# Automatic bottom-hemming station for knitted shirts

**Who needs it**
- Factories that sew tubular T-shirts and polo shirts. Skilled hemmers are scarce.
- The factory runs the station two shifts a day in linty air, and its own mechanics repair it.

**What it must do**
- The operator only loads and starts it. The station folds the hem, sews a two-needle coverstitch, trims the loose raw edge, collects the scraps and stacks the shirt.
- Bottom width laid flat: 540 to 800 mm. Shirt: up to 0.4 kg.
- Hem depth: adjustable from 20 to 25 mm.
- Output: 180 shirts an hour at the largest size.
- Hold the knit taut with a pull of up to 40 N.
- Follow a raw edge that wanders 10 mm over 100 mm of hem.
- Hold 30 finished shirts before it is emptied.

**Where it must fit**
- Floor space 1.6 m wide and 1.4 m deep, with controls and everything that moves. Height 1.7 m.
- Mass up to 280 kg. It is moved when lines change.
- Sewing level 950 to 1,150 mm, for a standing operator.
- Supply: 220 V single phase, 1,100 W; compressed air at 0.6 MPa.
- Emergency stop to ISO 13850 within reach.

**Repair**
- Drive, bearing and air parts in trade sizes.
- Any of them changed with hand tools within an hour.

**Cost and making**
- 300 stations a year, at a works cost of US$6,500.
- The maker is a machine shop with sheet-metal work that builds sewing automation.
- At most five dedicated dies or moulds.
- Assemblers work from drawings. There is no time for hand fitting or scraping.

The designer's answer:

**A tube of cloth has to go round a needle**

A flat width of 540 to 800 mm is a loop of 1,080 to 1,600 mm. Either the head travels round the shirt or the shirt travels past the head. The head weighs nearly 50 kg, so I keep it still and carry the loop on two cantilevered rollers, with a cylinder-bed coverstitch head between them. I buy the head complete with servo, knife, foot lift and thread trimmer. Developing one for 300 stations a year would not fit the cost.

The 124 mm wide bed and the room for the folder beside it set the closest roller spacing, 356 mm between centres. The closed loop is 2 × 356 + π × 79 = 960 mm, plus about 15 mm for the detour round the bed and over the cloth plate. The smallest shirt therefore slips on with about 100 mm to spare. With 440 mm of travel the rollers reach 796 mm, a loop of over 1,800 mm.

I move the left roller. Moving the right one would change the distance between edge guiding, folder and needles with every size.

**Pulling 40 N and stopping 3 mm from the bed**

An air cylinder is the cheap way to tension. A 16 mm bore would need only 40 / 201 = 0.2 MPa, so seal friction would be a large part of the pull. It would also have to stop reliably with the carriage hood 3 mm from the sewing bed. I use a 16 x 10 ball screw and a closed-loop 57 mm stepper instead. At 300 mm/s the screw turns at 1,800 rpm, where I count on a quarter of the motor's 2 N m: 2π × 0.5 × 0.9 / 0.010 = 280 N.

At low speed the same motor could push 1,100 N, which is too much beside an operator. The driver limits the thrust to 100 N over the whole travel, since a hand can also be caught in the loop as it tightens; how fast the carriage then gets away is to be tested. Over the last 120 mm it creeps, and a hard polyurethane buffer ends the travel.

One size 20 rail with two blocks guides the carriage. With the cloth pulling at the roller's tip, 340 mm from the screw, the blocks 78 mm apart each see 40 × 340 / 78 = 174 N sideways, which is light for this size. A second rail would cost more and need aligning. The base is an aluminium extrusion whose rail seat and shoulder are milled in one set-up. Dowels place the end plates that carry the screw, so nobody scrapes or shims.

The left roller is an 80 mm aluminium tube on a 15 mm hardened shaft in two 6002 bearings. With 40 N at the tip, 184 mm ahead of the front bearing, the shaft sees 7,400 / 331 = 22 N/mm². Each roller has a 57 mm stepper through a 2:1 toothed belt. Half the holding torque gives 2 N m, or 50 N at the surface.

**Keeping a wandering edge in line**

Swivelling the whole right roller would steer the cloth, but it would also tighten one edge and slacken the other. I build the steering into the roller. Five staves carry twenty acetal wheels that stand 1 mm proud and roll along the roller's axis. Four worms on a central shaft turn them, and a 42 mm stepper drives that shaft through the hollow spindle.

One turn of the worms moves the wheel rims 5.2 mm. At a sewing feed of 280 mm/s the roller itself turns at 69 rpm, which leaves 531 of the steering motor's 600 rpm and gives 46 mm/s sideways. That corrects 16 mm per 100 mm of hem. The price is many small pieces.

The edge sensor under the folder sits about 130 mm past the roller's centre. Alone it would correct only when the full 10 mm of wander has gone by. A second one inside the loop, where a slack shirt can't catch on it, watches the cloth about 75 mm before it reaches the roller. The sewing bed below and the cloth plate above hold the cloth off part of the roller. It lies on the wheels for about 150°, π × 78 × 150 / 360 = 102 mm, in which they can shift it 16 mm. The sensor's 40 mm line covers hems of 20 to 25 mm with 10 mm of wander to either side. It is taught on the first shirt of each colour.

The staves are extruded, since the section repeats 1,500 times a year, then sawn, slotted and dowelled at both ends. The wheels, 6,000 a year, are hobbed from acetal rod and need no mould.

**Folding, and letting go of the fold**

The edge must curl under a tongue before it reaches the needles. The folder's scroll narrows from a room 32 mm high to one 7 mm high, with 2 mm walls. Bending that from sheet is hand fitting, so I have it investment cast in stainless steel and polished.

The tongue is 1.5 mm stainless sheet. When the start of the seam comes round, the closed hem can't pass over it, so it draws back under the cloth plate, 37 mm at the narrowest hem, and ends 17 mm clear of the stitches. Stroke adjusters on the folder's and tongue's guided cylinders set the hem from 17 to 30 mm.

Behind the foot an elastic belt draws the seam away. Its motor gives 0.25 N m / 0.0195 m = 13 N. A venturi sucks the trimmed strip into a bag, which saves a fan's share of the 1,100 W.

**Stacking in the same floor space**

A conveyor beside the station would break the 1.6 m width, so the stacker lives under the table. A shuttle runs 430 mm on two 20 mm rods, and two hinged arms clamp the shirt and flip it over a board in front.

The full board hangs far out. Thirty shirts weigh 120 N, 494 mm ahead of the bushings' centre and 157 mm to its right. From the shirts alone, the worst of the four bushings carries 30 × (1 + 157/50 + 494/83.5) = 300 N. They bend the 40 x 30 x 3 post forwards and sideways: 120 × 325 / 3,390 + 120 × 239 / 4,070 = 19 N/mm² at rest.

The swing arm's 25 mm cylinder has its weakest moment on the return, 206 N × 0.114 m = 23.5 N m. Arm, bar and one shirt need about 9 N m at 40°.

A stop vents the air, and with plain 5/2 valves nothing would then carry those 9 N m: the swing arm would drop towards the operator. Both arms have 5/3 valves with a closed centre, which shut the air in their cylinders when the current goes. Bleed buttons on the flow controls let it out before a repair.

**Frame, mass and what gets tooled**

The frame is welded from steel tube with 3 mm walls, 60 mm square for the legs and bottom rails and 60 x 30 under the table. Screws into the tube hold in rivet nuts, because a 3 mm wall gives an M6 thread only three turns. A 10 mm steel top would weigh 79 kg. Painted 40 mm plywood weighs about 24 kg and takes wood screws. With the steel top the estimate would pass 280 kg.

The top is at 800 mm. The head plate (10), rubber mounts (40) and head (198) bring the needle plate to 1,048 mm. Castors hang 2 mm off the floor until the feet are wound up.

Four pieces get their own tooling: the slide base, the stave, the folder and the bag's ABS collar. The other pieces we make are mostly sawn, laser-cut, folded, milled or turned, with jigs for their holes.

**Cables, assembly and repair**

The left motor's cable and the arms' air tubes and switch cables run in two cable chains. The control box hangs under the table, with filters at its fan and outlet against lint. Motors, screen and valve island have keyed plugs.

The stacker goes into the open frame first, then the control box and table. Slide and right roller are built on the bench and bolted down from below. Head, folder, nip, flap and thread stand follow.

The 57 mm motors' screws go in from behind into nut plates, so their belts are tensioned with the guards on. The rollers' large pulleys have no flanges, so their belts slip off sideways with the motors. On the left roller the carriage hood comes off with its motor. On the right one the housing's back and lid and the steering guard, belt and pulley come off first, then the drive plate with both motors.

**Check against the brief**

- Flat width 540 to 800 mm: met, about 490 to over 900 mm.
- Shirt of 0.4 kg: met, 23.5 N m against 9. Stack of 30: not shown. At rest the post sees 19 of S235's 235 N/mm² and a bushing 300 N of its static rating of about 1,370 N, without the weight of stand and arms. If the buffers alone stop the shuttle from 400 mm/s in 3 mm, the shirts push with 12 × 0.4² / 0.006 = 320 N on average, 606 mm above the rods, which adds 320 × 606 / 200 = 970 N, and about twice that at the peak, more than the rating. A softer stop must be worked out, then tested with a full board.
- Hem 20 to 25 mm: met, 17 to 30 mm.
- 180 an hour: to be tested. The largest hem sews in 1,600 / 280 = 5.7 s at a 4.2 mm stitch, and the other moves add about 7 s. That leaves 7 s of the 20 s for loading and the carriage's creep. Shorter stitches take longer.
- Pull of 40 N: met, with the thrust limited to 100 N throughout. The motor could give 280 N at full speed.
- Edge wander: to be tested. The second edge sensor sees each stretch of hem before the roller takes it, and the wheels can shift it 16 mm on its way round, against 10 mm of wander. How well the steering then keeps the edge in line at the folder, and how well the sensor reads dark knits, the tests must show. Grip on slippery knits is open too.
- Trimming and scrap collection: to be tested. The venturi's air speed is only estimated.
- Space: met, 1,450 mm wide, 1,270 mm deep with the pedal, 1,500 mm high.
- Mass: estimated at 241 kg, to be weighed.
- Sewing level: met, 1,048 mm.
- Power: to be measured. While sewing, the drives give about 590 W at their shafts, 545 W of it in the head. All supplies at full output with the servo would reach 1,107 W before losses, so the drivers' current limits must keep the sum with losses under 1,100 W.
- Air at 0.6 MPa: met, the cylinders are sized at 0.5 MPa.
- Emergency stop: buttons on the housing and pedal cut the motors, drop the valves and vent the air, except in the arms' cylinders, where it holds the arms. After the reset the air rises slowly and draws the shuttle home before the pedal is pressed, even with the swing arm half way. That misses ISO 13850, where a reset may only permit a restart: the dump valve must wait for the pedal, and the shuttle needs a closed-centre valve. Conformity of the rest is to be tested, as is the reach to the housing's button, 720 mm behind the pedal's front edge.
- Trade-size parts: partly missed. Toothed belts, bearings, steppers and the cylinders' bores are trade sizes, but the ball screw's machined ends, the shuttle cylinder's 440 mm stroke and the long rods of the arm and flap cylinders are made to order. The steering wheels and worms are our own spares. The screw must get catalogue ends, with end plates to suit, the shuttle a stock 500 mm stroke, and the arms and flap stock cylinders with screwed-on rod extensions. The screw's bearings and belt drive, the place and switches of the longer shuttle cylinder, and the room for the extensions are still to be worked out. Will the buyer accept the wheels and worms as they are? The one-hour change and two-shift life are to be tested.
- Dedicated tools: met, four.
- No hand fitting: not shown. Dowels and jigs serve it, but the drive plate with the worm shaft's third bearing has no dowels, and its tolerances are still to be added up.
- US$6,500: not costed; quotes and shop hours must be summed before release. The bought head, single rail, cut-and-folded parts and few tools serve it.

Three weak spots remain. The carriage parks 3 mm from a head that floats on rubber, and the needle plate may settle about 0.9 mm, to be tested. No air axis has a brake: after a stop only the air shut in their cylinders holds the stacker's arms. It also keeps the clamp bar pressed on a caught hand, with 295 N × 0.164 m / 0.58 m = 83 N at 0.6 MPa, until a bleed button lets it out. How far the swing arm still moves when it is stopped half way, how fast it sinks towards the operator as that air leaks, and how hard it jumps when air comes back into an emptied cylinder, is to be tested. The overhang of thirty shirts alone presses one bushing down with 300 N and lifts the opposite one with about 240 N. The swing arm needs a rod lock, and the clamp a valve that vents it on a stop. The model that follows doesn't have these, the shuttle's softer stop, the changes for ISO 13850, the catalogue screw ends and stock cylinders yet, and they must be in before it is released.

design.py (build123d, millimetres) builds the pieces and their assembly, and ends with product, the parts list, where each made piece names the folder of its shop programs. Part 1 of 7:

FILE: design.py
"""Automatic bottom hemming workstation for tubular knitwear."""

import math
from collections import namedtuple
from functools import cache

from build123d import *


# Table and frame
TABLE_W, TABLE_D, TABLE_T, TABLE_Z, TABLE_R, BAND_T = 1350, 750, 40, 800, 30, 2
TUBE, TUBE_WALL, TUBE_R, TOP_RAIL_H = 60, 3, 5, 30
LEG_X, LEG_YS, LEG_Z = 570, (50, 690), 80
UNDER_TABLE = TABLE_Z - TABLE_T
UNDER_RAIL = UNDER_TABLE - TOP_RAIL_H
FRAME_X, RAIL_TOP = LEG_X + TUBE / 2, LEG_Z + TUBE
CROSS_Y, CROSS_L = LEG_YS[0] + TUBE / 2, LEG_YS[1] - LEG_YS[0] - TUBE
TOP_CROSS_XS = (-LEG_X, -287, 200, LEG_X)
LOW_CROSS_XS = (-LEG_X, -450, 5, LEG_X)
RAIL_STUB, VENT_D = 60, 5
CORNER_T, CASTOR_PITCH, CASTOR_TRAIL, WHEEL_D = 8, 50, 18, 60
CASTORS = [(-485, 75, 0), (485, 75, 0), (-540, 530, -90), (540, 530, -90)]  # x, y, heading
CABLE_HOLES = {"slide": (-67, 320, 40), "home": (-38, 235, 8), "head": (350, 600, 40), "housing": (470, 385, 40), "mast": (-150, 630, 20), "puller": (70, 420, 30)}

# Tension slide and carriage
SLIDE_X, SLIDE_Y, SLIDE_L, SLIDE_W, SLIDE_H, END_T, COVER_T = -675, 150, 730, 120, 95, 15, 1.5
BASE_L, BASE_H, BASE_FLOOR, BASE_WALL = SLIDE_L - 2 * END_T, 58, 8, 4
BASE_X, BASE_END = SLIDE_X + END_T, SLIDE_X + SLIDE_L - END_T
BASE_PORTS, BASE_DOWELS = [(7, 7), (113, 7), (5.5, 52), (114.5, 52)], [(35, 24.5), (98, 4)]
BASE_GROOVES = (19, 33)
RAIL_SEAT_YS, RAIL_SEAT_Z = (25, 47), 30  # from the base's front and foot
GUIDE_Y, GUIDE_Z, GUIDE_PITCH = SLIDE_Y + RAIL_SEAT_YS[0] + 10, TABLE_Z + RAIL_SEAT_Z, 60  # size 20 profile rail
SCREW_Y, SCREW_Z, SCREW_LEAD = SLIDE_Y + 85, TABLE_Z + 34, 10  # 16 x 10 ball screw
SLIDE_MOTOR_Y, MOTOR_PLATE_T, GUARD_X = SCREW_Y + 80, 5, 110
SADDLE_X, SADDLE_L, SADDLE_Y, SADDLE_W, SADDLE_Z, SADDLE_H = -201, 156, 137, 146, 860, 40
NUT_X, NUT_BLOCK_L = -103, 40
TENSION_TRAVEL, BUFFER_L, STOP_Y, STOP_Z = 440, 19, 215, 869  # the rollers stretch a loop of 980 to 1860
HOME_Y, HOME_BUFFER_L, WAVE_T = SCREW_Y - 28, 6, 1
BRIDGE_Z, BRIDGE_TOP, RIB_TOP = SADDLE_Z + SADDLE_H, 914, 942
PLATE_X, PLATE_L, PLATE_T, PLATE_TOP = -203, 343, 10, 1041
HOOD_T, HOOD_Y, CHAIN_BRACKET_T = 3, 180, 4
CHAIN_W, CHAIN_H, CHAIN_PITCH = 30, 18, 20
SLIDE_CHAIN_Y, SLIDE_CHAIN_BEND, SLIDE_CHAIN_ENDS = 320, -362, (-88, -110)

# Rollers
LEFT_X, LEFT_Z, LEFT_D, LEFT_WALL, LEFT_ROOT, LEFT_TIP, NOSE_L = 99, 1000, 80, 4, 134, -105, 30
LEFT_MOTOR_X, LEFT_HUB_Y, LEFT_BEARING_YS, LEFT_SEAT, NOSE_SPIGOT = LEFT_X - 199, 40, (75, 132), 73, 12
RIGHT_X, RIGHT_Z, RIGHT_D, STAVE_Y, STAVE_L, CAP_T = 455, 995, 78, -138, 258, 12
STAVE_ANGLES, STAVE_PCD = range(36, 360, 72), 60
STAVE_DOWELS = [(33.5, -11), (33.5, 11)]
MODULE, WHEEL_TEETH, WHEEL_W, WHEEL_BACKLASH, WORM_PITCH_D, WORM_L = 1.5, 18, 6, 0.4, 23, 14
WHEEL_RADIUS, WORM_LEAD = (WORM_PITCH_D + MODULE * WHEEL_TEETH) / 2, math.pi * MODULE
WHEEL_YS = (-88, -32, 24, 80)
STAND_X, STAND_W, STAND_Y, STAND_T, STAND_TOP, CHEEK_W = 400, 110, 240, 12, 1058, 30
DRIVE_PLATE_Y = STAND_Y + STAND_T + CHEEK_W
RIGHT_MOTOR_Z, STEER_MOTOR_Z, RIGHT_BEARING_YS = RIGHT_Z - 124, RIGHT_Z + 90, (150, 231)
HOUSING_X, HOUSING_W, HOUSING_Y, HOUSING_D, HOUSING_R, HOUSING_TOP = 382, 261, 232, 186, 20, 937
FLOOR_T, LID_T, WRAP_T = 12, 8, 1.5
PULLEY_L, PULLEY_HUB, BELT_W, BELT_T = 22, 8, 9, 2  # HTD 5M
NEMA23, NEMA17 = 47.14, 31  # bolt squares of 57 and 42 mm steppers
FLANGE_57_T, NUT_PLATE_T = 5, 4
BELT_TAKE_UP, SHAFT_FLAT = 2, 0.5  # a motor slides so far each way in its slots; depth of the flat under a set screw
SCREEN_X, SCREEN_Y, SCREEN_Z, SCREEN_W, SCREEN_H, SCREEN_T, VESA = 663, 325, 1222, 224, 148, 36, 75
STOP_BUTTON_X, STOP_BUTTON_Z, RESET_Y, RESET_Z, PEDAL_AT = 528, 895, 290, 880, (300, -520)

# Sewing head: its sizes count from the needle hole
NEEDLE = Vector(232, 55, 1048)
HEAD_TOP, HEAD_BOTTOM, HEAD_LENGTH, HEAD_WALL = 230, -198, 375, 7
HEAD_FACE = [(-52, 92, 8), (27, 97, 10), (47, 190, 30), (38, HEAD_TOP, 14), (-52, HEAD_TOP, 8)]
HEAD_ARM = [(-54, 142, 10), (36, 142, 12), (47, 190, 30), (40, HEAD_TOP, 14), (-54, HEAD_TOP, 10)]
HEAD_REAR = [(-66, 135, 10), (52, 135, 12), (62, 190, 30), (56, HEAD_TOP, 14), (-66, HEAD_TOP, 10)]
UPPER_Z, CRANK, LINK_L, NEEDLE_GAUGE = 185, 15.5, 58, 5.6
LOWER_X, LOWER_Z, FEED_THROW, FEED_LIFT, KNIFE_THROW, HEAD_BELT_Y = -15, -55, 2.1, 0.8, 3, 320
KNIFE_XS, CUT_LINE, KNIFE_ROD, WASTE_MOUTH = (22, 33), -4, (25, -15), (21, 36, -19)  # the knife trims the under ply just in front of the needles
TRIMMER_X, TRIMMER_Z, TRIMMER_STROKE, BED_ROLLER_D = -1, -18, 20, 16
PRESSER_X, FOOT_LIFT, LEVER_AT, LEVER_PIN, PRESSER_PIN_Z = -22, 6, (-37, 198), (-14, 190), 134
LIFT_AT, LOOPER_AT, LOOPER_PIN = (-17, 138), (8, -42), (19, -39)
HEAD_PLATE_Y, HEAD_PLATE_T, MOUNT_H, HEAD_MOUNT_XS, HEAD_MOUNT_SPAN = 312, 10, 40, (135, 320), 196
HEAD_MOUNTS = [(x, HEAD_PLATE_Y + side * HEAD_MOUNT_SPAN / 2) for x in HEAD_MOUNT_XS for side in (-1, 1)]  # at both ends of the head's base, round its centre of mass

# Puller, cloth plate, folder and nip
PULLER_X, PULLER_Y, PULLER_Z, PULLER_D, IDLER_X, IDLER_D = 40, NEEDLE.Y - 2, 1082, 36, 172, 14
IDLER_Z, PULLER_PLATE_Y, PULLER_DROP, PULLER_STROKE = 1065, PULLER_Y + 15, 8, 25
PULLER_RIM, PULLER_CROWN = (3, 25), 0.3  # crowned to ISO 22, which keeps the flat belt in the middle of its wheel
MOUNT_X, MOUNT_Z, MOUNT_TOP, LIFT_X, SLIDER_Z = 168, 1120, 1282, 117, 1100
HEM, WIDEST_HEM, PLY_GAP, LEAF_T = 17, 30, 2, 1.5  # the hem counts from the needles to the fold, and is set to its narrowest
TRIM = 3  # the strip that the knife takes off; the unfolded edge of the widest hem lies 70 behind the needles, 7 short of the rollers' ends
FOLD_Y, TONGUE_Z = NEEDLE.Y + HEM, NEEDLE.Z + PLY_GAP
CLOTH_X, CLOTH_Y, CLOTH_Z, CLOTH_W, CLOTH_D, CLOTH_LIP, CLOTH_T = 197, -160, TONGUE_Z + LEAF_T + 0.5, 207, 207, 42, 3
CLOTH_SLOTS, CLOTH_SLOT_YS, ENTRY_ANGLE, ENTRY_L = (282, 314), (-55, 35), 30, 16
POST_X, POST_Y, POST_TOP, POST_FOOT_T = 365.5, 210, CLOTH_Z - 55, 10
TONGUE_XS, TONGUE_Y, TONGUE_RAM_X, TONGUE_STROKE = (274, 396), NEEDLE.Y - 45, 324, 50
TONGUE_TRAVEL = TONGUE_STROKE - (WIDEST_HEM - HEM)
# The folder's scroll, from the fold on the level of the needle plate: x, back, floor, roof and radius of its room
SCROLL = [(-94, PLY_GAP, 0, 7, 3), (-36, PLY_GAP, 0, 7, 3), (42, 42, -20, 12, 15)]
SCROLL_WALL, LEAF_W, ROOF_W, FOLDER_TOE, TOE_ZS, FOLDER_LUG = 2, 42, 8, -113, (1.5, 5.5), (-20, 20, 2, 5, 40)
FOLDER_STROKE, RISER_H, NIP_X, NIP_STROKE, NIP_D = 60, 12, 412, 20, 30
NIP_Z = RIGHT_Z + (RIGHT_D + NIP_D) / 2 + NIP_STROKE

# Waste line
PIPE_X, PIPE_Y, PIPE_D, PICKUP_D, VENTURI_Z, VENTURI_TOP = 294, 160, 32, 25, 862, 935
PICKUP_Y, PICKUP_TOP, PICKUP_R, PICKUP_WALL = NEEDLE.Y + 4, NEEDLE.Z - 26, 50, 1.5
COLLAR_X, COLLAR_Y, COLLAR_W, COLLAR_D, COLLAR_Z, COLLAR_H, COLLAR_WALL = 265, 125, 162, 160, 520, 108, 3
COLLAR_EAVE, COLLAR_SLOPE, COLLAR_DRAFT, NECK_H, INLET_H = 32, 47, 1, 22, 26
INLET_X, INLET_Y, BEAD = 274, 157, 1.5
THROAT_D, NOZZLE_D, NOZZLE_ANGLE, NOZZLE_X = 20, 2, 30, 16

# Stacker
BED_X, BED_L, BED_Y, BED_W, BED_T = -535, 657, 60, 340, 6
BED_TOP, ROD_YS, ROD_Z, ROD_D, ROD_BLOCK_XS, ROD_BLOCK_T = RAIL_TOP + BED_T, (125, 292), 179, 20, (-520, 110), 20
SHUTTLE_Z, SHUTTLE_T, SHUTTLE_TRAVEL, BUSHING_XS = 200, 10, 430, (-470, -370)
SHUTTLE_TOP = SHUTTLE_Z + SHUTTLE_T
SPARE_STROKE = 5  # at each end of the shuttle's cylinder: the buffers give 3 under 2.2 J, so the piston never meets its caps
RAM_X, RAM_Y, RAM_Z, LUG_X = -28, 235, 176, -488
PIVOT_Y, PIVOT_Z, PILLOW_SPAN = -50, SHUTTLE_TOP + 19, 31
ARM_XS, ARM_W, ARM_T, BAR_D, BAR_WALL, BAR_END = (-560, -388), 30, 10, 20, 3, 40
BAR_RADII, BAR_STARTS, LUG_RADII, EYE_BACK, EYE_SIDE = (664, 581), (-575, -457), (171, 205), 25, (29, -29)
ARM_STROKE, ARM_CYLINDER_L, CLEVIS_H = 100, 367, 30
STAND_POST_X, STAND_POST_Y, STAND_POST_TOP, BEAM_Y = -502, 40, 455, -285
STAND_POST_W, STAND_POST_D, END_CAP_INSET = 40, 30, 1
BOARD_X, BOARD_W, BOARD_Y, BOARD_Z, BOARD_T, BOARD_R = -502, 478, -245, 785, 1.5, 15
STACKER_CHAIN_Y, STACKER_CHAIN_BEND, STACKER_CHAIN_ENDS = 371, -470, (-48, -350)
FLAP_Y, FLAP_Z, FLAP_XS, FLAP_T, FLAP_DROP, HANGER_XS = 10, 689, (-94, 534), 4, 315, (-38, 470)
FLAP_LEVER, FLAP_LEVER_X, FLAP_STUD, FLAP_STROKE = 100, 508, (60, 350), 80

# Thread stand and control box
MAST_X, MAST_Y, MAST_D, MAST_TOP, SPOOL_Z, SPOOL_SKEW, SPOOLS = -100, 700, 16, 1500, 1089, -5, (100, 290, 480)
SENSOR_ARM_Z = 1422
BOX_X, BOX_W, BOX_Y, BOX_D, BOX_Z, BOX_T = -300, 810, 450, 200, 280, 2
BOX_H, PANEL_Y, PANEL_T = UNDER_RAIL - BOX_Z, BOX_Y + 14, 6
PCB_X, PCB_Z, PCB_W, PCB_H, PCB_T, PCB_INSET, PCB_CHIP_X = 246, 430, 150, 100, 1.6, 5, 4
DRIVER_XS, DRIVER_Z, DIN_Z = range(-140, 61, 50), 610, 400

# Round air cylinders to ISO 6432, by bore: tube, cap, nose thread, nose length, rod, cap length, piston length
Size = namedtuple("Size", "tube cap nose nose_l rod cap_l piston")
CYLINDER = {16: Size(17.5, 20, 16, 16, 6, 20, 14), 20: Size(21.5, 27, 22, 20, 8, 24, 18), 25: Size(26.5, 30, 22, 22, 10, 24, 20)}
EYE_W = {8: 12, 10: 14}  # rod eyes to ISO 8139, by the rod's thread, which is also their bore
EYE_OFFSET, SWITCH_D, GUIDED_L = 12, 6.5, 34  # a guided cylinder is so much longer than its stroke
# Ball bearings: bore, outside, width, inner ring
BEARING = {"688": (8, 16, 5, 10.6), "6001": (12, 28, 8, 17.1), "6002": (15, 32, 9, 20.4), "6004": (20, 42, 12, 27)}
# Metric screws: coarse pitch, clearance hole, key; heads across and high
PITCH = {3: 0.5, 4: 0.7, 5: 0.8, 6: 1, 8: 1.25, 10: 1.5, 16: 2}
CLEARANCE = {3: 3.4, 4: 4.5, 5: 5.5, 6: 6.6, 8: 9}
KEY = {3: 2.5, 4: 3, 5: 4, 6: 5, 8: 6}
CAP, BUTTON, FLAT, SET, WOOD, SHOULDER, RIVET_NUT = "Cap screw", "Button screw", "Countersunk screw", "Set screw", "Wood screw", "Shoulder screw", "Rivet nut"
STANDARD = {CAP: "ISO4762", BUTTON: "ISO7380", FLAT: "ISO10642", SET: "ISO4026"}
HEAD = {CAP: {3: (5.5, 3), 4: (7, 4), 5: (8.5, 5), 6: (10, 6), 8: (13, 8)},
        BUTTON: {3: (5.7, 1.65), 4: (7.6, 2.2), 5: (9.5, 2.75), 6: (10.5, 3.3)},
        FLAT: {3: (6.72, 1.86), 4: (8.96, 2.48), 5: (11.2, 3.1), 6: (13.44, 3.72)}, WOOD: {4: (8, 2)}}
COUNTERBORE = {3: 6.5, 4: 8, 5: 10, 6: 11, 8: 15}
SHOULDERS = {5: (6, 10, 4.5, 9.5), 6: (8, 13, 5.5, 11), 8: (10, 16, 7, 13)}  # ISO 7379: shoulder, head across and high, thread length
RIVET_NUTS = {4: (6, 11, 4), 5: (7, 13, 5), 6: (9, 15, 6)}  # shank, length, plain part; the bulge that is pulled up behind the wall is left off
WASHER, WIDE_WASHER = ("Washer M6", {"bought": "ISO7089 M6"}), ("Wide washer M6", {"bought": "wide washer ISO 7093 M6", "finish": "zinc steel", "material": "steel"})
WASHER_T, LEAD_IN, TIGHT = 1.6, 0.5, 0.02  # TIGHT: a bearing's seat lies so much under its ring
DOWEL_D, DOWEL_L = 3, 12  # pressed into one piece, with as much play in the other
WORM_SEAT = 16 - TIGHT / 2  # the thin ring of a 688 bearing takes half of that

LEFT, RIGHT, FRONT, BACK, DOWN, UP = (-1, 0, 0), (1, 0, 0), (0, -1, 0), (0, 1, 0), (0, 0, -1), (0, 0, 1)
CUT = Mode.SUBTRACT
STEEL, SHEET, STAINLESS, SHAFT = "mild steel S235", "steel DC01", "stainless steel 304", "hardened shaft steel"
ALU, ALU_SHEET, PROFILE, ACETAL = "aluminium 6061-T6", "aluminium 5052-H32", "aluminium 6063-T6", "acetal (POM)"
WHITE, GREY, BLACK, BRIGHT, ZINC = "#e2e5e6 paint", "#a4a6aa paint", "#26262b paint", "aluminium", "zinc steel"
HEAD_PAINT, DARK, BLACK_ALU = "#d3dfe2 paint", "black plastic", "#202127 anodised"


# ---------------------------------------------------------------- features
def at(x, y, z, along=UP, x_dir=None):
    """A place whose own z points along a direction."""
    way = Vector(along).normalized()
    return Location(Plane((x, y, z), x_dir or (RIGHT if abs(way.X) < 1e-9 else BACK if abs(way.Y) < 1e-9 else UP), way))


def outline(points):
    """A face through corners (u, v) or (u, v, radius)."""
    corners = []
    for before, here, after in zip(points[-1:] + points[:-1], points, points[1:] + points[:1]):
        p = Vector(here[:2])
        if len(here) < 3 or not here[2]:
            corners.append([p])
            continue
        a, b = (Vector(before[:2]) - p).normalized(), (Vector(after[:2]) - p).normalized()
        half = math.acos(a.dot(b)) / 2
        reach = here[2] / math.tan(half)
        corners.append([p + a * reach, p + (a + b).normalized() * here[2] * (1 / math.sin(half) - 1), p + b * reach])
    edges = []
    for corner, following in zip(corners, corners[1:] + corners[:1]):
        if len(corner) == 3:
            edges.append(Edge.make_three_point_arc(*corner))
        if (following[0] - corner[-1]).length > 1e-6:
            edges.append(Edge.make_line(corner[-1], following[0]))
    return Face(Wire(edges))


def rectangle(u0, u1, v0, v1, r=0):
    return [(u0, v0, r), (u1, v0, r), (u1, v1, r), (u0, v1, r)]


def across(axis, level):
    """The plane square to an axis; its coordinates are (y, z), (x, z) or (x, y)."""
    return {"X": Plane.YZ.offset(level), "Y": Plane.XZ.offset(-level), "Z": Plane.XY.offset(level)}[axis]


def prism(axis, points, start, end, mode=Mode.ADD):
    """An outline extruded along an axis."""
    extrude(across(axis, start) * outline(points), end - start, dir={"X": RIGHT, "Y": BACK, "Z": UP}[axis], mode=mode)


def block(x0, x1, y0, y1, z0, z1, mode=Mode.ADD, r=0):
    prism("Z", rectangle(x0, x1, y0, y1, r), z0, z1, mode)


def barrel(d, start, along, length, mode=Mode.ADD):
    with Locations(at(*start, along)):
        Cylinder(d / 2, length, align=(Align.CENTER, Align.CENTER, Align.MIN), mode=mode)


def bore(d, start, along, length):
    barrel(d, start, along, length, CUT)


def spun(profile, place=Location()):
    """A solid of revolution through (diameter, z) or (diameter, z, radius)."""
    return place * Solid.revolve(Plane.XZ * outline([(p[0] / 2, *p[1:]) for p in profile]), 360, Axis.Z)


def turned(profile, place=Location(), mode=Mode.ADD):
    plane = Plane(place)
    revolve(place * (Plane.XZ * outline([(p[0] / 2, *p[1:]) for p in profile])), Axis(plane.origin, plane.z_dir), mode=mode)


def ring(outside, inside, length, edge=0):
    """The profile of a plain ring or rod, with its outer edges broken."""
    rim = [(outside - 2 * edge, 0), (outside, edge), (outside, length - edge), (outside - 2 * edge, length)] if edge else [(outside, 0), (outside, length)]
    return [(inside, 0), *rim, (inside, length)]


def seat(d, start, along, depth, through=False):
    """A bore with a lead-in at its mouth."""
    turned([(0, 0), (d + 2 * LEAD_IN, 0), (d, LEAD_IN), (d, depth + through), (0, depth + through)], at(*start, along), CUT)


def folded(axis, path, t, start, end, r=None):
    """Sheet bent along a path; the metal lies to the left of the path, and r is the inside radius."""
    r, points = r or t, [Vector(p) for p in path]
    ways = [(b - a).normalized() for a, b in zip(points, points[1:])]
    near, far = [], []
    for k, p in enumerate(points):
        a, b = ways[max(k - 1, 0)], ways[min(k, len(ways) - 1)]
        q, turn = p + Vector(-a.Y - b.Y, a.X + b.X) * (t / (1 + a.dot(b))), a.cross(b).Z
        bent = abs(turn) > 1e-9
        near.append((p.X, p.Y, bent * (r + t * (turn > 0))))
        far.append((q.X, q.Y, bent * (r + t * (turn < 0))))
    prism(axis, near + far[::-1], start, end)


def box_tube(axis, w, h, wall, r, length):
    prism(axis, rectangle(-w / 2, w / 2, -h / 2, h / 2, r), 0, length)
    prism(axis, rectangle(wall - w / 2, w / 2 - wall, wall - h / 2, h / 2 - wall, r - wall), 0, length, CUT)


def hexagon(flats, z0, z1, mode=Mode.ADD):
    prism("Z", polar(flats / math.cos(math.pi / 6), range(0, 360, 60)), z0, z1, mode)


def polar(d, angles, u=0, v=0):
    return [(u + d / 2 * math.cos(math.radians(a)), v + d / 2 * math.sin(math.radians(a))) for a in angles]


def square(u, v, pitch, other=None):
    return [(u + i * pitch / 2, v + j * (other or pitch) / 2) for i in (-1, 1) for j in (-1, 1)]


def hull(a, b, da, db):
    """The face between two circles and their common tangents."""
    a, b = Vector(a), Vector(b)
    way = (b - a).normalized()
    lean = (da - db) / 2 / (b - a).length
    sides = [way * lean + Vector(-way.Y, way.X) * (s * math.sqrt(1 - lean ** 2)) for s in (1, -1)]
    (a1, a2), (b1, b2) = [a + s * da / 2 for s in sides], [b + s * db / 2 for s in sides]
    return Face(Wire([Edge.make_line(a1, b1), Edge.make_three_point_arc(b1, b + way * db / 2, b2), Edge.make_line(b2, a2), Edge.make_three_point_arc(a2, a - way * da / 2, a1)]))


def link(axis, a, b, da, db, start, end, mode=Mode.ADD):
    extrude(across(axis, start) * hull(a, b, da, db), end - start, dir={"X": RIGHT, "Y": BACK, "Z": UP}[axis], mode=mode)


def motor_slots(axis, centre, way, bolts, screw, pilot, start, end):
    """Slots for a motor's pilot and screws, so that it slides to tension its belt."""
    shift = Vector(way) * BELT_TAKE_UP
    for point, wide in ((centre, pilot + 0.3), *((p, max(CLEARANCE[screw], 3.6)) for p in square(*centre, bolts))):
        link(axis, Vector(point) - shift, Vector(point) + shift, wide, wide, start, end, CUT)


# ---------------------------------------------------------------- parts list and screw list
# Machine screws, set screws and shoulder screws go in with medium threadlocker; those that touch plastics (flap, collar, screen, sensors, filters) have a dry nylon patch instead.
PIECES, PLACES, BODY, THREADS, FIXINGS, RIVETED, DOWELS = {}, {}, {}, {}, [], [], []
Fixing = namedtuple("Fixing", "kind d pitch length points along through into after copies reach")


def listed(name, entry, places, body):
    """Enters a piece with the places of its copies and the body that each moves with."""
    places = places if isinstance(places, list) else [places]
    PIECES[name], first = entry, len(PLACES.setdefault(name, []))
    PLACES[name] += places
    names = [f"{name}-{first + k + 1}" for k in range(len(places))]
    BODY.update(zip(names, body if isinstance(body, list) else [body] * len(places)))
    return names


def made(name, material, finish, places, body="frame", **more):
    listed(name, {"folder": name.lower().replace(" ", "_"), "material": material, "finish": finish, **more}, places, body)
    return cache


def bought(name, sold_as, finish, grams, places, body="frame", **more):
    listed(name, {"bought": sold_as, **({"finish": finish} if finish else {}), **({"grams": grams} if grams else {}), **more}, places, body)
    return cache


def copies(*names):
    return [copy for name in names for copy in ([name] if name in BODY else [f"{name}-{k + 1}" for k in range(len(PLACES[name]))])]


def thread(d, pitch, start, end, male=True):
    return {"male": male, "d": d, "pitch": pitch, "from": list(start), "to": list(end)}


def rivet_nuts(d, points, way, into, after):
    """Flush rivet nuts in a thin wall, set once its weldment is painted."""
    _, length, plain_l = RIVET_NUTS[d]
    entry = {"bought": f"blind rivet nut M{d}, knurled, flush head", "finish": ZINC, "material": "steel", "threads": [thread(d, PITCH[d], (0, 0, -plain_l), (0, 0, -length), male=False)]}
    wall, = copies(into)
    names = listed(f"{RIVET_NUT} M{d}x{length}", entry, [at(*p, -way) for p in points], BODY[wall])
    FIXINGS.append(Fixing(RIVET_NUT, d, PITCH[d], length, points, way, [], [wall], copies(*after), [names], length + 8))
    RIVETED.extend([name, wall, "crimp"] for name in names)
    return names


def fix(kind, d, length, points, along, through, into, washer=None, after=(), singly=False, nuts_at=None):
    """Screws that bear at points (a set screw's tip, a shoulder's end), pass through some pieces and hold in another, or in rivet nuts whose wall lies nuts_at further on."""
    name, body, way = f"{kind} {'' if kind == WOOD else 'M'}{d}x{length}", BODY[copies(into)[0]], Vector(along).normalized()
    points, entry, names = [Vector(p) for p in points], {"bought": f"WOOD {d}x{length}" if kind == WOOD else f"{STANDARD.get(kind)} M{d}x{length}"}, []
    reach = length + (35 if singly and washer else 20 if kind == SHOULDER else 8)
    if kind == SHOULDER:
        entry = {"bought": f"shoulder screw ISO 7379 {SHOULDERS[d][0]}x{length} M{d}", "finish": "steel", "material": "steel", "threads": [thread(d, PITCH[d], (0, 0, 0), (0, 0, -SHOULDERS[d][3]))]}
        length = SHOULDERS[d][3]
    holders = copies(into) if nuts_at is None else rivet_nuts(d, [p + way * nuts_at for p in points], way, into, after)
    if washer:
        names.append(listed(*washer, [at(*p, -way) for p in points], body))
    if washer or kind == SET:
        points = [p - way * (WASHER_T if washer else length) for p in points]
    names.append(listed(name, entry, [at(*p, -way) for p in points], body))
    names = [[copy] for batch in names for copy in batch] if singly else names
    FIXINGS.append(Fixing(kind, d, PITCH[d], length, points, way, copies(*through), holders, copies(*after), names, reach))


def studs(d, length, points, along, into, pitch=None):
    """Tapped holes for studs and threaded ends of other pieces."""
    FIXINGS.append(Fixing(None, d, pitch or PITCH[d], length, [Vector(p) for p in points], Vector(along), [], copies(into), [], [], 0))


def dowels(points, along, through, into, blind=False):
    """Dowel pins across a joint face, along the way from the piece that slips over them to the one that grips them."""
    way, (loose,), (tight,) = Vector(along), copies(through), copies(into)
    names = listed("Dowel pin", {"bought": f"ISO2338 {DOWEL_D}x{DOWEL_L}"}, [at(*(Vector(p) - way * DOWEL_L / 2), way) for p in points], BODY[tight])
    for name, point in zip(names, points):
        DOWELS.extend([(name, tight, Vector(point), way, DOWEL_D - TIGHT, DOWEL_L / 2 + 1), (name, loose, Vector(point), -way, DOWEL_D + TIGHT, DOWEL_L / 2 + 1 if blind else 2 * DOWEL_L)])
    return ", ".join(names)


def walls(part, start, way):
    """From where to where a line, just beside a hole's axis, runs through the part."""
    start += Plane(at(0, 0, 0, way)).x_dir * 0.02
    hits = sorted({round((p - start).dot(way), 4) for p, _ in part.find_intersection_points(Axis(start, way))})
    return [(a, b) for a, b in zip(hits, hits[1:]) if part.is_inside(start + way * (a + b) / 2)]


def screw_holes(piece, name):
    """Cuts the clearance holes, counterbores, countersinks and tapped holes that the screw list asks of a piece."""
    for copy, place in zip(copies(name), PLACES[name]):
        home, tools = Plane(place), []
        for _, holder, point, way, d, depth in DOWELS:
            if holder == copy:
                tools.append(spun([(0, -1), (d, -1), (d, depth), (0, depth + 0.3 * d)], place.inverse() * at(*point, way)))
        for f in FIXINGS:
            for point in f.points if copy in f.through + f.into else []:
                start = home.to_local_coords(point)
                way, r = home.to_local_coords(point + f.along) - start, f.d / 2
                met = [(a, b) for a, b in walls(piece.part, start, way) if b > 0.01 and a < f.length - 0.01]
                if not met:
                    continue
                (enter, leave), hole = met[0], CLEARANCE.get(f.d)
                if copy in f.through:
                    top, mouth = enter - 1, [(hole, enter - 1)]
                    if f.kind in (FLAT, WOOD) and enter < 0.01:
                        head = HEAD[f.kind][f.d][0]
                        mouth = [(head - 2 * top, top), (hole, (head - hole) / 2)]
                    elif enter < -0.01:
                        mouth = [(COUNTERBORE[f.d], top), (COUNTERBORE[f.d], 0), (hole, 0)]
                    profile = [(0, top), *mouth, (hole, met[-1][1] + 1), (0, met[-1][1] + 1)]
                elif f.kind == RIVET_NUT:
                    profile = [(d, z + enter - 1) for d, z in ring(RIVET_NUTS[f.d][0], 0, leave - enter + 2)]
                elif f.kind == WOOD:
                    profile = [(0, enter), (0.7 * f.d, enter), (0.7 * f.d, f.length + 1), (0, f.length + 1 + 0.21 * f.d)]
                else:
                    full, core = f.length + 1.5 * f.pitch + 0.3, round(f.d - f.pitch, 1)
                    floor = full + 2 * f.pitch
                    if leave < floor + 0.3 * core + 1:
                        full, profile = leave, [(0, enter - r), (f.d, enter - r), (f.d, leave + r), (0, leave + r)]
                    else:
                        profile = [(0, enter - 1), (f.d, enter - 1), (f.d, full), (core, full), (core, floor), (0, floor + 0.3 * core)]
                    THREADS.setdefault(name, []).append(thread(f.d, f.pitch, start + way * enter, start + way * full, male=False))
                tools.append(spun(profile, at(*start, way)))
        if tools:
            add(tools, mode=CUT)


@cache
def make_screw(name):
    kind, size = name.rsplit(" ", 1)
    d, length = map(int, size.lstrip("M").split("x"))
    tip = min(0.12 * d, 0.6)
    shank = [(0, -length), (d - 2 * tip, -length), (d, tip - length)]
    with BuildPart() as screw:
        if kind == SHOULDER:
            shoulder, head, high, reach = SHOULDERS[d]
            turned([(0, -reach), (d - 1, -reach), (d, 0.5 - reach), (d, 0), (shoulder - 0.03, 0), (shoulder - 0.03, length), (head, length), (head, length + high), (0, length + high)])
            hexagon(KEY[d] - 1, length + high / 2, length + high, CUT)
        elif kind == RIVET_NUT:
            outside, _, plain_l = RIVET_NUTS[d]
            turned([(d + 0.6, 0), (outside, 0), (outside, 0.5 - length), (outside - 1, -length), (d, -length), (d, -plain_l), (d + 0.6, -plain_l)])
        elif kind == SET:
            turned([*shank, (d, 0), (0, 0)])
            hexagon(d / 2, -min(0.5 * d, length / 2), 0, CUT)
        else:
            head, high = HEAD[kind][d]
            if kind == CAP:
                turned([*shank, (d, 0), (head, 0), (head, 0.9 * high), (0.9 * head, high), (0, high)])
                hexagon(KEY[d], 0.45 * high, high, CUT)
            elif kind == BUTTON:
                turned([*shank, (d, 0), (head, 0), (head, 0.15 * high), (0.9 * head, 0.4 * high), (0.42 * head, high), (0, high)])
                hexagon(0.58 * d, 0.3 * high, high, CUT)
            else:
                turned([*([(0, -length), (d, 1.2 * d - length)] if kind == WOOD else shank), (d, -high), (head, 0), (0, 0)])
                hexagon(0.6 * d, -0.7 * high, 0, CUT)
    return screw.part


@cache
def make_dowel_pin():
    with BuildPart() as dowel:
        turned(ring(DOWEL_D, 0, DOWEL_L, 0.3))
    return dowel.part


@cache
def make_washer_m6():
    with BuildPart() as washer:
        turned(ring(12, 6.4, WASHER_T))
    return washer.part


@cache
def make_wide_washer_m6():
    with BuildPart() as washer:
        turned(ring(18, 6.4, WASHER_T))
    return washer.part


# ---------------------------------------------------------------- shapes of bought units
def tube_plug(w, h, wall, r):
    """A soft plug for a rectangular tube that ends on z = 0."""
    with BuildPart() as plug:
        for inset, z0, z1, mode in ((0, 0, 2, Mode.ADD), (wall - 0.3, -10, 0, Mode.ADD), (wall + 2, -10, 0, CUT)):
            block(inset - w / 2, w / 2 - inset, inset - h / 2, h / 2 - inset, z0, z1, mode, r=max(r - inset, 1))
    return plug.part


def nut(d, flats, high):
    with BuildPart() as part:
        hexagon(flats, 0, high)
        turned([(d, 0), (flats, 0), (1.16 * flats, 0.05 * flats), (1.16 * flats, high - 0.05 * flats), (flats, high), (d, high)], mode=Mode.INTERSECT)
    return part.part


def inner_ring(number):
    d, _, wide, race = BEARING[number]
    with BuildPart() as part:
        turned(ring(race, d, wide))
    return part.part


def outer_ring(number):
    _, d, wide, race = BEARING[number]
    seal = d - 0.32 * (d - BEARING[number][0])
    with BuildPart() as part:
        turned([(race + 0.6, 0.3), (seal, 0.3), (seal, 0), (d, 0), (d, wide), (seal, wide), (seal, wide - 0.3), (race + 0.6, wide - 0.3)])
    return part.part


def socket(name, place):
    """A keyed M12 socket that stands out from a face."""
    turned([(0, -1), (12, -1), (12, 8), (8, 8), (8, 1), (0, 1)], place)
    with Locations(place * Pos(3.5, 0, 4)):
        Box(2, 1.5, 7)
    THREADS.setdefault(name, []).append(thread(12, 1, (place * Pos(0, 0, 8)).position, (place * Pos(0, 0, 1)).position))


def plugged(device, seat_at, toward):
    """Enters the angled plug on a device's socket; gives the point where its cable leaves."""
    name, k = device.rsplit("-", 1)
    mouth = Plane(PLACES[name][int(k) - 1] * seat_at * Pos(0, 0, 1))
    listed("Cable plug", {"bought": "angled cable plug M12x1, keyed, 12 A", "finish": DARK, "grams": 18, "material": "PA6", "threads": [thread(12, 1, (0, 0, 0), (0, 0, 7), male=False)]},
           at(*mouth.origin, mouth.z_dir, toward), BODY[device])
    return mouth.origin + mouth.z_dir * 15 + Vector(toward) * 18


@cache
def make_cable_plug():
    with BuildPart() as plug:
        turned([(12, 0), (15, 0), (15, 9), (13, 9), (13, 22, 3), (0, 22), (0, 7), (12, 7)])
        barrel(10, (0, 0, 15), RIGHT, 18)
    return plug.part


def stepper_stator(name, side, length, pilot, shaft, seat_at, plain_holes=None):
    """Flange on z = 0, shaft along z: end bells, lamination stack and the encoder's cap. Behind plain holes the corners are relieved for a key."""
    with BuildPart() as motor:
        for z0, z1, corner in ((-14, 0, 3), (10 - length, -14, side / 6), (-length, 10 - length, 3)):
            a, b = side / 2, side / 2 - corner
            prism("Z", [(b, -a), (a, -b), (a, b), (b, a), (-b, a), (-a, b), (-a, -b), (-b, -a)], z0, z1)
        barrel(pilot, (0, 0, 0), UP, 1.6)
        bore(side * 0.55 + 0.6, (0, 0, 11.9 - length), UP, length - 23.8)
        bore(shaft + 0.06, (0, 0, 3 - length), UP, length)
        for x, y in square(0, 0, plain_holes) if plain_holes else []:
            bore(5, (x, y, 0), DOWN, FLANGE_57_T)
            block(*sorted((0.78 * x, 2 * x)), *sorted((0.78 * y, 2 * y)), -length, -FLANGE_57_T, CUT, r=4)
        socket(name, seat_at)
        screw_holes(motor, name)
    return motor.part


def stepper_rotor(side, length, shaft, reach):
    with BuildPart() as rotor:
        core = side * 0.55
        turned([(0, 4 - length), (shaft, 4 - length), (shaft, 12 - length), (core, 12 - length), (core, -12), (shaft, -12), (shaft, reach - 0.5), (shaft - 1, reach), (0, reach)])
        block(shaft / 2 - SHAFT_FLAT, shaft, -shaft, shaft, 5, reach, CUT)
    return rotor.part


def pulley_d(teeth, pitch):
    return round(teeth * pitch / math.pi - {5: 1.14, 3: 0.76}[pitch], 1)


def pulley(name, teeth, pitch, shaft, hub, length=PULLEY_L, hub_l=PULLEY_HUB, flanged=True):
    """An HTD pulley, its hub on z = 0."""
    d = pulley_d(teeth, pitch)
    rim = [(d + 5, hub_l), (d + 5, hub_l + 1.5), (d, hub_l + 1.5), (d, length - 1.5), (d + 5, length - 1.5), (d + 5, length)] if flanged else [(d - 2, hub_l), (d, hub_l + 1), (d, length)]
    with BuildPart() as wheel:
        turned([(shaft, 0), (hub, 0), (hub, hub_l), *rim, (shaft, length)])
        with Locations((0, 0, (hub_l + length) / 2)), PolarLocations(d / 2 - 0.12 * pitch, teeth):
            Cylinder(0.3 * pitch, length - hub_l - 3 * flanged, mode=CUT)
        screw_holes(wheel, name)
    return wheel.part


def belt(da, db, centres, wide, thick=BELT_T):
    """An endless belt round a wheel at the origin and another on the x axis."""
    with BuildPart() as loop:
        link("Z", (0, 0), (centres, 0), da + 2 * thick, db + 2 * thick, 0, wide)
        link("Z", (0, 0), (centres, 0), da, db, 0, wide, CUT)
    return loop.part


def cylinder_length(size, stroke):
    return 2 * CYLINDER[size].cap_l + CYLINDER[size].piston + stroke


def port_at(size, stroke, rear):
    """The mouth of a cylinder's elbow fitting, in its own coordinates."""
    c = CYLINDER[size]
    return Vector(0, c.cap / 2 + 9, (c.cap_l / 2 - cylinder_length(size, stroke) + 12) if rear else -c.cap_l / 2 - 12)


def cylinder_barrel(size, stroke, eye=False):
    """Nose shoulder on z = 0, rod along z, pivot along x; the elbows toward y are meter-out flow controls, each with its needle."""
    c, length = CYLINDER[size], cylinder_length(size, stroke)
    with BuildPart() as tube:
        turned([(c.rod + 0.06, c.nose_l), (c.nose - 1, c.nose_l), (c.nose, c.nose_l - 0.5), (c.nose, 0), (c.cap, 0), (c.cap, -c.cap_l), (c.tube, -c.cap_l), (c.tube, c.cap_l - length),
                (c.cap, c.cap_l - length), (c.cap, -length), (c.nose, -length), (c.nose, -length - c.nose_l + 2), (c.nose - 4, -length - c.nose_l), (0, -length - c.nose_l),
                (0, c.cap_l - length), (size, c.cap_l - length), (size, -c.cap_l), (c.rod + 0.06, -c.cap_l)])
        for z, way in ((-c.cap_l / 2, DOWN), (c.cap_l / 2 - length, UP)):
            barrel(10, (0, c.rod, z), BACK, c.cap / 2 - c.rod + 15)
            barrel(9, (0, c.cap / 2 + 9, z), way, 12)
            turned([(0, 0), (3, 0), (3, 6), (8, 6), (8, 10), (0, 10)], at(0, c.cap / 2 + 15, z, BACK))
        if eye:
            for side in (-1, 1):
                block(*sorted((8 * side, 20 * side)), -20, 20, -length - c.nose_l, -length, CUT)
            bore(8.06, (-20, 0, -length - EYE_OFFSET), RIGHT, 40)
    return tube.part


def cylinder_rod(size, reach, eye=False):
    """Piston face on z = 0; the rod ends in its thread, or in an eye along x, at reach. The eye has the bore and width of ISO 8139."""
    c = CYLINDER[size]
    with BuildPart() as rod:
        turned([(0, -c.piston), (size - 0.06, -c.piston), (size - 0.06, 0), (c.rod, 0), (c.rod, reach - 12 * eye), (0, reach - 12 * eye)])
        if eye:
            barrel(14, (0, 0, reach - 40), UP, 25)
            link("X", (0, reach), (0, reach - 16), c.rod + 16, 12, -EYE_W[c.rod] / 2, EYE_W[c.rod] / 2)
            bore(c.rod + 0.03, (-10, 0, reach), RIGHT, 20)
    return rod.part


def switch_band(size):
    """The thin band that is drawn tight round a cylinder's tube and its switch; the tube lies along z."""
    r = CYLINDER[size].tube / 2
    with BuildPart() as band:
        for t, mode in ((0.4, Mode.ADD), (0, CUT)):
            link("Z", (0, 0), (r + SWITCH_D / 2, 0), 2 * (r + t), SWITCH_D + 2 * t, -4, 4, mode)
    return band.part


def reed_switch(size):
    with BuildPart() as switch:
        turned(ring(SWITCH_D, 0, 22, 0.5), Pos((CYLINDER[size].tube + SWITCH_D) / 2, 0, -11))
    return switch.part


def guided_body(name, stroke):
    """A guided cylinder of 16 bore; its ram comes out toward -y."""
    with BuildPart() as body:
        prism("Y", rectangle(-29, 29, 0, 28, 2), 0, stroke + GUIDED_L)
        for x in (-21, 21):
            bore(8.06, (x, 0, 16), BACK, stroke + GUIDED_L)
        bore(8.06, (0, 0, 16), BACK, 8)
        bore(16, (0, 8, 16), BACK, 10 + stroke)
        screw_holes(body, name)
    return body.part


def guided_ram(name, stroke, out):
    with BuildPart() as ram:
        prism("Y", rectangle(-28, 28, 5, 27, 2), -8 - out, -out)
        for x in (-21, 21):
            barrel(8, (x, -out, 16), BACK, stroke + GUIDED_L - 2)
        barrel(8, (0, -out, 16), BACK, stroke + 8)
        barrel(15.94, (0, 8 + stroke - out, 16), BACK, 10)
        screw_holes(ram, name)
    return ram.part


def regulator(name):
    with BuildPart() as body:
        block(-15, 15, -27, 27, 0, 3, r=3)
        block(-15, 15, -15, 15, 3, 44, r=3)
        turned([(0, 44), (26, 44), (20, 66), (0, 66)])
        barrel(26, (0, -15, 26), FRONT, 3)
        screw_holes(body, name)
    return body.part


def drag_chain(name, height, lower, upper):
    """A cable chain round a bend at the origin: a lower and an upper run toward x, their end links open on top."""
    with BuildPart() as chain:
        for inset, mode in ((0, Mode.ADD), (3, CUT)):
            a, b = height / 2 - inset, height / 2 - CHAIN_H + inset
            prism("Y", [(lower, -a), (lower, -b), (-b, -b, b), (-b, b, b), (upper, b), (upper, a), (-a, a, a), (-a, -a, a)], inset - CHAIN_W / 2, CHAIN_W / 2 - inset, mode)
        gaps = [Pos(x, 0, side * height / 2) for side, run in ((-1, lower), (1, upper)) for x in range(0, int(run) - 30, CHAIN_PITCH)]
        gaps += [Rot(0, -a, 0) * Pos(0, 0, height / 2) for a in range(30, 180, 30)]
        with Locations(*gaps):
            Box(6, CHAIN_W, 10, mode=CUT)
        block(lower - 26, lower, 3 - CHAIN_W / 2, CHAIN_W / 2 - 3, 4 - height / 2, CHAIN_H + 1 - height / 2, CUT)
        block(upper - 26, upper, 3 - CHAIN_W / 2, CHAIN_W / 2 - 3, height / 2 - 4, height / 2, CUT)
        screw_holes(chain, name)
    return chain.part


# ---------------------------------------------------------------- frame and table
LEGS = [(x, y) for y in LEG_YS for x in (-LEG_X, LEG_X)]
CORNER_Z = LEG_Z - CORNER_T


@made("Leg", STEEL, WHITE, [at(x, y, LEG_Z) for x, y in LEGS])
def make_leg():
    with BuildPart() as leg:
        box_tube("Z", TUBE, TUBE, TUBE_WALL, TUBE_R, UNDER_RAIL - LEG_Z)
    return leg.part


@made("Bottom rail", STEEL, WHITE, [at(TUBE / 2 - LEG_X, y, LEG_Z + TUBE / 2) for y in LEG_YS])
def make_bottom_rail():
    with BuildPart() as rail:
        box_tube("X", TUBE, TUBE, TUBE_WALL, TUBE_R, 2 * LEG_X - TUBE)
        bore(VENT_D, (300, 0, 0), DOWN, TUBE)  # weld vent
        screw_holes(rail, "Bottom rail")
    return rail.part


@made("Bottom cross rail", STEEL, WHITE, [at(x, CROSS_Y, LEG_Z + TUBE / 2) for x in LOW_CROSS_XS])
def make_bottom_cross_rail():
    with BuildPart() as rail:
        box_tube("Y", TUBE, TUBE, TUBE_WALL, TUBE_R, CROSS_L)
        bore(VENT_D, (0, 200, 0), DOWN, TUBE)  # weld vent
        screw_holes(rail, "Bottom cross rail")
    return rail.part


@made("Top rail", STEEL, WHITE, [at(-FRAME_X, y, UNDER_RAIL + TOP_RAIL_H / 2) for y in LEG_YS])
def make_top_rail():
    with BuildPart() as rail:
        box_tube("X", TUBE, TOP_RAIL_H, TUBE_WALL, TUBE_R, 2 * FRAME_X + RAIL_STUB)
        screw_holes(rail, "Top rail")
    return rail.part


@made("Top cross rail", STEEL, WHITE, [at(x, CROSS_Y, UNDER_RAIL + TOP_RAIL_H / 2) for x in TOP_CROSS_XS])
def make_top_cross_rail():
    with BuildPart() as rail:
        box_tube("Y", TUBE, TOP_RAIL_H, TUBE_WALL, TUBE_R, CROSS_L)
        screw_holes(rail, "Top cross rail")
    return rail.part


@bought("Rail plug", "ribbed soft plug for 60 x 30 x 3 tube", "#dfe2e3 rubber", 8, [at(x, y, UNDER_RAIL + TOP_RAIL_H / 2, way) for x, way in ((-FRAME_X, LEFT), (FRAME_X + RAIL_STUB, RIGHT)) for y in LEG_YS],
        material="rubber")
def make_rail_plug():
    return tube_plug(TUBE, TOP_RAIL_H, TUBE_WALL, TUBE_R)


def corner_plate(name, points):
    with BuildPart() as plate:
        prism("Z", [(x, y, 4) for x, y in points], -CORNER_T / 2, CORNER_T / 2)
        screw_holes(plate, name)
    return plate.part


@made("Front corner plate", STEEL, WHITE, [at(-LEG_X, LEG_YS[0], LEG_Z - CORNER_T / 2), at(LEG_X, LEG_YS[0], LEG_Z - CORNER_T / 2, DOWN, LEFT)])
def make_front_corner_plate():
    return corner_plate("Front corner plate", [(-25, -25), (135, -25), (135, 110), (75, 170), (-25, 170)])


@made("Rear corner plate", STEEL, WHITE, [at(-LEG_X, LEG_YS[1], LEG_Z - CORNER_T / 2), at(LEG_X, LEG_YS[1], LEG_Z - CORNER_T / 2, DOWN, LEFT)])
def make_rear_corner_plate():
    return corner_plate("Rear corner plate", [(-25, 25), (-25, -200), (70, -200), (70, 25)])


@bought("Levelling foot", "levelling foot 60 with M16 stud", "chrome", 330, [at(x, y, 0) for x, y in LEGS], material="steel", threads=[thread(16, 2, (0, 0, 110), (0, 0, 36))])
def make_levelling_foot():
    with BuildPart() as foot:
        turned([(0, 4), (62, 4), (62, 10, 2), (44, 22, 12), (20, 26), (16, 26), (16, 109), (14, 110), (0, 110)])
        hexagon(22, 25, 36)
    return foot.part


@bought("Foot pad", "levelling foot 60 with M16 stud", "#c99a55 rubber", 15, [at(x, y, 0) for x, y in LEGS], material="rubber")
def make_foot_pad():
    with BuildPart() as pad:
        turned(ring(60, 0, 4))
    return pad.part


@bought("Foot nut", "ISO4035 M16", None, None, [at(x, y, CORNER_Z - 8) for x, y in LEGS])
def make_foot_nut():
    return nut(16, 24, 8)


# The castors hang 2 above the floor while the feet carry; their swivels and wheels count as part of the frame
CASTOR_PLACES = [Pos(x, y, CORNER_Z) * Rot(0, 0, heading) for x, y, heading in CASTORS]
CASTOR_AXLE = WHEEL_D / 2 + 2 - CORNER_Z


@bought("Castor plate", "swivel castor 60, polyurethane tread", ZINC, 140, [at(x, y, CORNER_Z) for x, y, _ in CASTORS], material="steel")
def make_castor_plate():
    with BuildPart() as plate:
        block(-33, 33, -33, 33, -3, 0, r=6)
        screw_holes(plate, "Castor plate")
    return plate.part


@bought("Castor fork", "swivel castor 60, polyurethane tread", ZINC, 160, CASTOR_PLACES, material="steel")
def make_castor_fork():
    with BuildPart() as fork:
        barrel(48, (0, 0, -3), DOWN, 5)
        for y in (-17, 14):
            prism("Y", [(-16, -6), (16, -6), (CASTOR_TRAIL + 12, CASTOR_AXLE - 9, 8), (CASTOR_TRAIL - 8, CASTOR_AXLE - 9, 8)], y, y + 3)
        barrel(8, (CASTOR_TRAIL, -19, CASTOR_AXLE), BACK, 38)
    return fork.part


@bought("Castor wheel", "swivel castor 60, polyurethane tread", "#7d1f2c plastic", 110, [p * at(CASTOR_TRAIL, -13, CASTOR_AXLE, BACK) for p in CASTOR_PLACES], material="polyurethane")
def make_castor_wheel():
    with BuildPart() as wheel:
        turned([(8, 0), (18, 0), (20, 4), (42, 4), (44, 0), (WHEEL_D, 0, 5), (WHEEL_D, 26, 5), (44, 26), (42, 22), (20, 22), (18, 26), (8, 26)])
    return wheel.part


for leg, castor, plate, k in zip(LEGS, CASTORS, copies("Front corner plate", "Rear corner plate"), range(1, 5)):
    studs(16, 40, [(*leg, CORNER_Z)], UP, plate)
    fix(CAP, 6, 10, [(x, y, CORNER_Z - 3) for x, y in square(*castor[:2], CASTOR_PITCH)], UP, [f"Castor plate-{k}"], plate)


def table_outline(inset):
    return rectangle(inset - TABLE_W / 2, TABLE_W / 2 - inset, inset, TABLE_D - inset, TABLE_R - inset)


@made("Table", "plywood", "#cdd1d2 paint", at(0, 0, UNDER_TABLE))
def make_table():
    with BuildPart() as table:
        prism("Z", table_outline(BAND_T), 0, TABLE_T)
        for x, y, d in [*CABLE_HOLES.values(), (PIPE_X, PIPE_Y, PIPE_D + 2)]:
            bore(d, (x, y, 0), UP, TABLE_T)
        screw_holes(table, "Table")
    return table.part


@bought("Edge band", "ABS edge band 40 x 2, beech", "#dba070 plastic", 350, at(0, 0, UNDER_TABLE), material="ABS")
def make_edge_band():
    with BuildPart() as band:
        prism("Z", table_outline(0), 0, TABLE_T)
        prism("Z", table_outline(BAND_T), 0, TABLE_T, CUT)
    return band.part


def to_frame(kind, d, length, points, along, through, rail, grip, **more):
    """Screws into rivet nuts in the welded frame."""
    fix(kind, d, length, points, along, through, rail, after=["Leg", "Top cross rail", "Rear corner plate"], nuts_at=grip, **more)


def bolt_down(points, into):
    """Screws from under the table."""
    fix(CAP, 6, 50, [(x, y, UNDER_TABLE) for x, y in points], UP, ["Table"], into, washer=WIDE_WASHER, singly=True)


for k, ys in ((1, (200, 640)), (2, (100, 640)), (4, (124, 640))):
    to_frame(FLAT, 6, 55, [(TOP_CROSS_XS[k - 1], y, TABLE_Z) for y in ys], DOWN, ["Table"], f"Top cross rail-{k}", TABLE_T)


# ---------------------------------------------------------------- tension slide
SLIDE_END, SADDLE_END = SLIDE_X + SLIDE_L, SADDLE_X + SADDLE_L

GUIDE_XS = [BASE_X + 50 + GUIDE_PITCH * k for k in range(11)]
BLOCK_XS = [SADDLE_X + SADDLE_L / 4, SADDLE_X + 3 * SADDLE_L / 4]
GUARD_POSTS = [(280, 885), (277, SCREW_Z)]
GUARD_POST_L = GUARD_X - COVER_T - SLIDE_END - MOTOR_PLATE_T
SLIDE_PULLEY_X = SLIDE_END + MOTOR_PLATE_T + 2
SMALL_PULLEY, LARGE_PULLEY = pulley_d(20, 5), pulley_d(40, 5)
BALL_SCREW, PROFILE_RAIL, STEPPER_57, STEPPER_42 = "ball screw 16x10 with flanged nut and machined ends", "profile rail guide 20 with wiped blocks", "closed-loop stepper motor 57, 2 N m, 4 A, 48 V, with socket", "stepper motor 42, 0.5 N m, 1.7 A, 48 V, with socket"


def base_section(stock=0):
    """The extrusion: a trough with four screw ports and a hollow seat, milled with a shoulder that the rail is pushed against"""
    (shoulder, edge), seat_z = RAIL_SEAT_YS, RAIL_SEAT_Z
    grooves = [(y, z + dz) for z in BASE_GROOVES for y, dz in ((0, -2), (1.5, -1), (1.5, 1), (0, 2))]
    return [(0, 0, 0.5), (SLIDE_W, 0, 0.5), *((SLIDE_W - y, z) for y, z in grooves), (SLIDE_W, BASE_H, 1), (109, BASE_H, 1), (109, 47, 1), (SLIDE_W - BASE_WALL, 43, 2), (SLIDE_W - BASE_WALL, 14, 2),
            (108, 14, 2), (108, BASE_FLOOR, 2), (edge, BASE_FLOOR, 2), (edge, seat_z + stock), (shoulder + stock, seat_z + stock), (shoulder + stock, seat_z + 3.5), (22, seat_z + 3.5, 1), (22, BASE_FLOOR, 1),
            (12, BASE_FLOOR, 1), (12, 14, 2), (BASE_WALL, 14, 2), (BASE_WALL, 43, 2), (11, 47, 1), (11, BASE_H, 1), (0, BASE_H, 1), *grooves[::-1]]


BASE_VOID = rectangle(28, 42, 6, 19, 2)


@made("Slide base", PROFILE, "#dfe1e3 anodised", at(BASE_X, SLIDE_Y, TABLE_Z))
def make_slide_base():
    with BuildPart() as base:
        prism("X", base_section(), 0, BASE_L)
        prism("X", BASE_VOID, 0, BASE_L, CUT)
        x, y, d = CABLE_HOLES["home"]
        bore(d, (x - BASE_X, y - SLIDE_Y, 0), UP, BASE_FLOOR)
        screw_holes(base, "Slide base")
    return base.part


def slide_end(name, inward, seat_d, seat_depth):
    """An end plate, its inner face on x = 0, with the seat of the screw's bearing."""
    with BuildPart() as plate:
        prism("X", [(0, 0), (SLIDE_W, 0), (SLIDE_W, SLIDE_H - COVER_T, 3), (0, SLIDE_H - COVER_T, 3)], *sorted((0, -inward * END_T)))
        centre, way = (0, SCREW_Y - SLIDE_Y, SCREW_Z - TABLE_Z), (-inward, 0, 0)
        seat(seat_d, centre, way, seat_depth)
        bore(22, centre, way, END_T)
        screw_holes(plate, name)
    return plate.part


@made("Idle end plate", ALU, BRIGHT, at(BASE_X, SLIDE_Y, TABLE_Z))
def make_idle_end_plate():
    return slide_end("Idle end plate", 1, 28.02, 8 + WAVE_T)  # this bearing floats in its greased seat, preloaded by a wave washer


@made("Drive end plate", ALU, BRIGHT, at(BASE_END, SLIDE_Y, TABLE_Z))
def make_drive_end_plate():
    return slide_end("Drive end plate", -1, 28 - TIGHT, 8)  # this bearing takes the pull of the cloth


@made("Slide cover", SHEET, WHITE, at(SLIDE_X, SLIDE_Y, TABLE_Z + SLIDE_H))
def make_slide_cover():
    with BuildPart() as cover:
        side = COVER_T + 0.3
        folded("X", [(SLIDE_W + side, -15), (SLIDE_W + side, 0), (-side, 0), (-side, -15)], COVER_T, 0, SLIDE_L)
        screw_holes(cover, "Slide cover")
    return cover.part


@bought("Guide rail", PROFILE_RAIL, "steel", 1500, at(BASE_X + 10, GUIDE_Y, GUIDE_Z), material="steel")
def make_guide_rail():
    with BuildPart() as rail:
        prism("X", [(-10, 0), (10, 0), (10, 5), (7, 8), (7, 10), (10, 13), (10, 17.5), (-10, 17.5), (-10, 13), (-7, 10), (-7, 8), (-10, 5)], 0, BASE_L - 20)
        screw_holes(rail, "Guide rail")
    return rail.part


@bought("Guide block", PROFILE_RAIL, "steel", 300, [at(x, GUIDE_Y, GUIDE_Z) for x in BLOCK_XS], "carriage", material="steel")
def make_guide_block():
    with BuildPart() as runner:
        block(-25, 25, -22, 22, 4.6, 30)
        block(-SADDLE_L / 4, SADDLE_L / 4, -21, 21, 4.6, 29)
        prism("X", [(-10.04, 0), (10.04, 0), (10.04, 5.02), (7.04, 8.02), (7.04, 9.98), (10.04, 12.98), (10.04, 17.54), (-10.04, 17.54), (-10.04, 12.98), (-7.04, 9.98), (-7.04, 8.02), (-10.04, 5.02)], -40, 40, CUT)
        screw_holes(runner, "Guide block")
    return runner.part


@bought("Ball screw", BALL_SCREW, "steel", 1050, at(BASE_X, SCREW_Y, SCREW_Z, RIGHT), "slide screw", material="steel")
def make_ball_screw():
    end = SLIDE_PULLEY_X + PULLEY_L - BASE_X
    with BuildPart() as screw:
        turned([(0, -8), (11, -8), (12, -7.5), (12, 0), (16, 0), (16, BASE_L), (12, BASE_L), (12, BASE_L + 11), (11, BASE_L + 12), (8, BASE_L + 12), (8, end - 0.5), (7, end), (0, end)])
        block(-4, 4, -5, SHAFT_FLAT - 4, end - PULLEY_L, end, CUT)
    return screw.part


@bought("Ball nut", BALL_SCREW, "steel", 230, at(NUT_X, SCREW_Y, SCREW_Z, RIGHT), "carriage", material="steel")
def make_ball_nut():
    with BuildPart() as ball_nut:
        turned([(16.06, -47), (27, -47), (27.96, -46), (27.96, 0), (48, 0), (48, 10), (16.06, 10)])
        block(-20, 20, -30, 30, -50, 10, Mode.INTERSECT)
        screw_holes(ball_nut, "Ball nut")
    return ball_nut.part


SCREW_BEARINGS = [at(BASE_X - 8, SCREW_Y, SCREW_Z, RIGHT), at(BASE_END, SCREW_Y, SCREW_Z, RIGHT)]


@bought("Screw bearing inner", "BEARING 6001", None, None, SCREW_BEARINGS, "slide screw")
def make_screw_bearing_inner():
    return inner_ring("6001")


@bought("Screw bearing outer", "BEARING 6001", None, None, SCREW_BEARINGS)
def make_screw_bearing_outer():
    return outer_ring("6001")


@bought("Wave washer", "bearing preload wave washer for 28 mm, free height 2.5, 80 N", "blackened steel", 0.5, at(BASE_X - 8 - WAVE_T, SCREW_Y, SCREW_Z, RIGHT), material="spring steel")
def make_wave_washer():
    with BuildPart() as washer:
        turned(ring(27.8, 23, WAVE_T))
    return washer.part
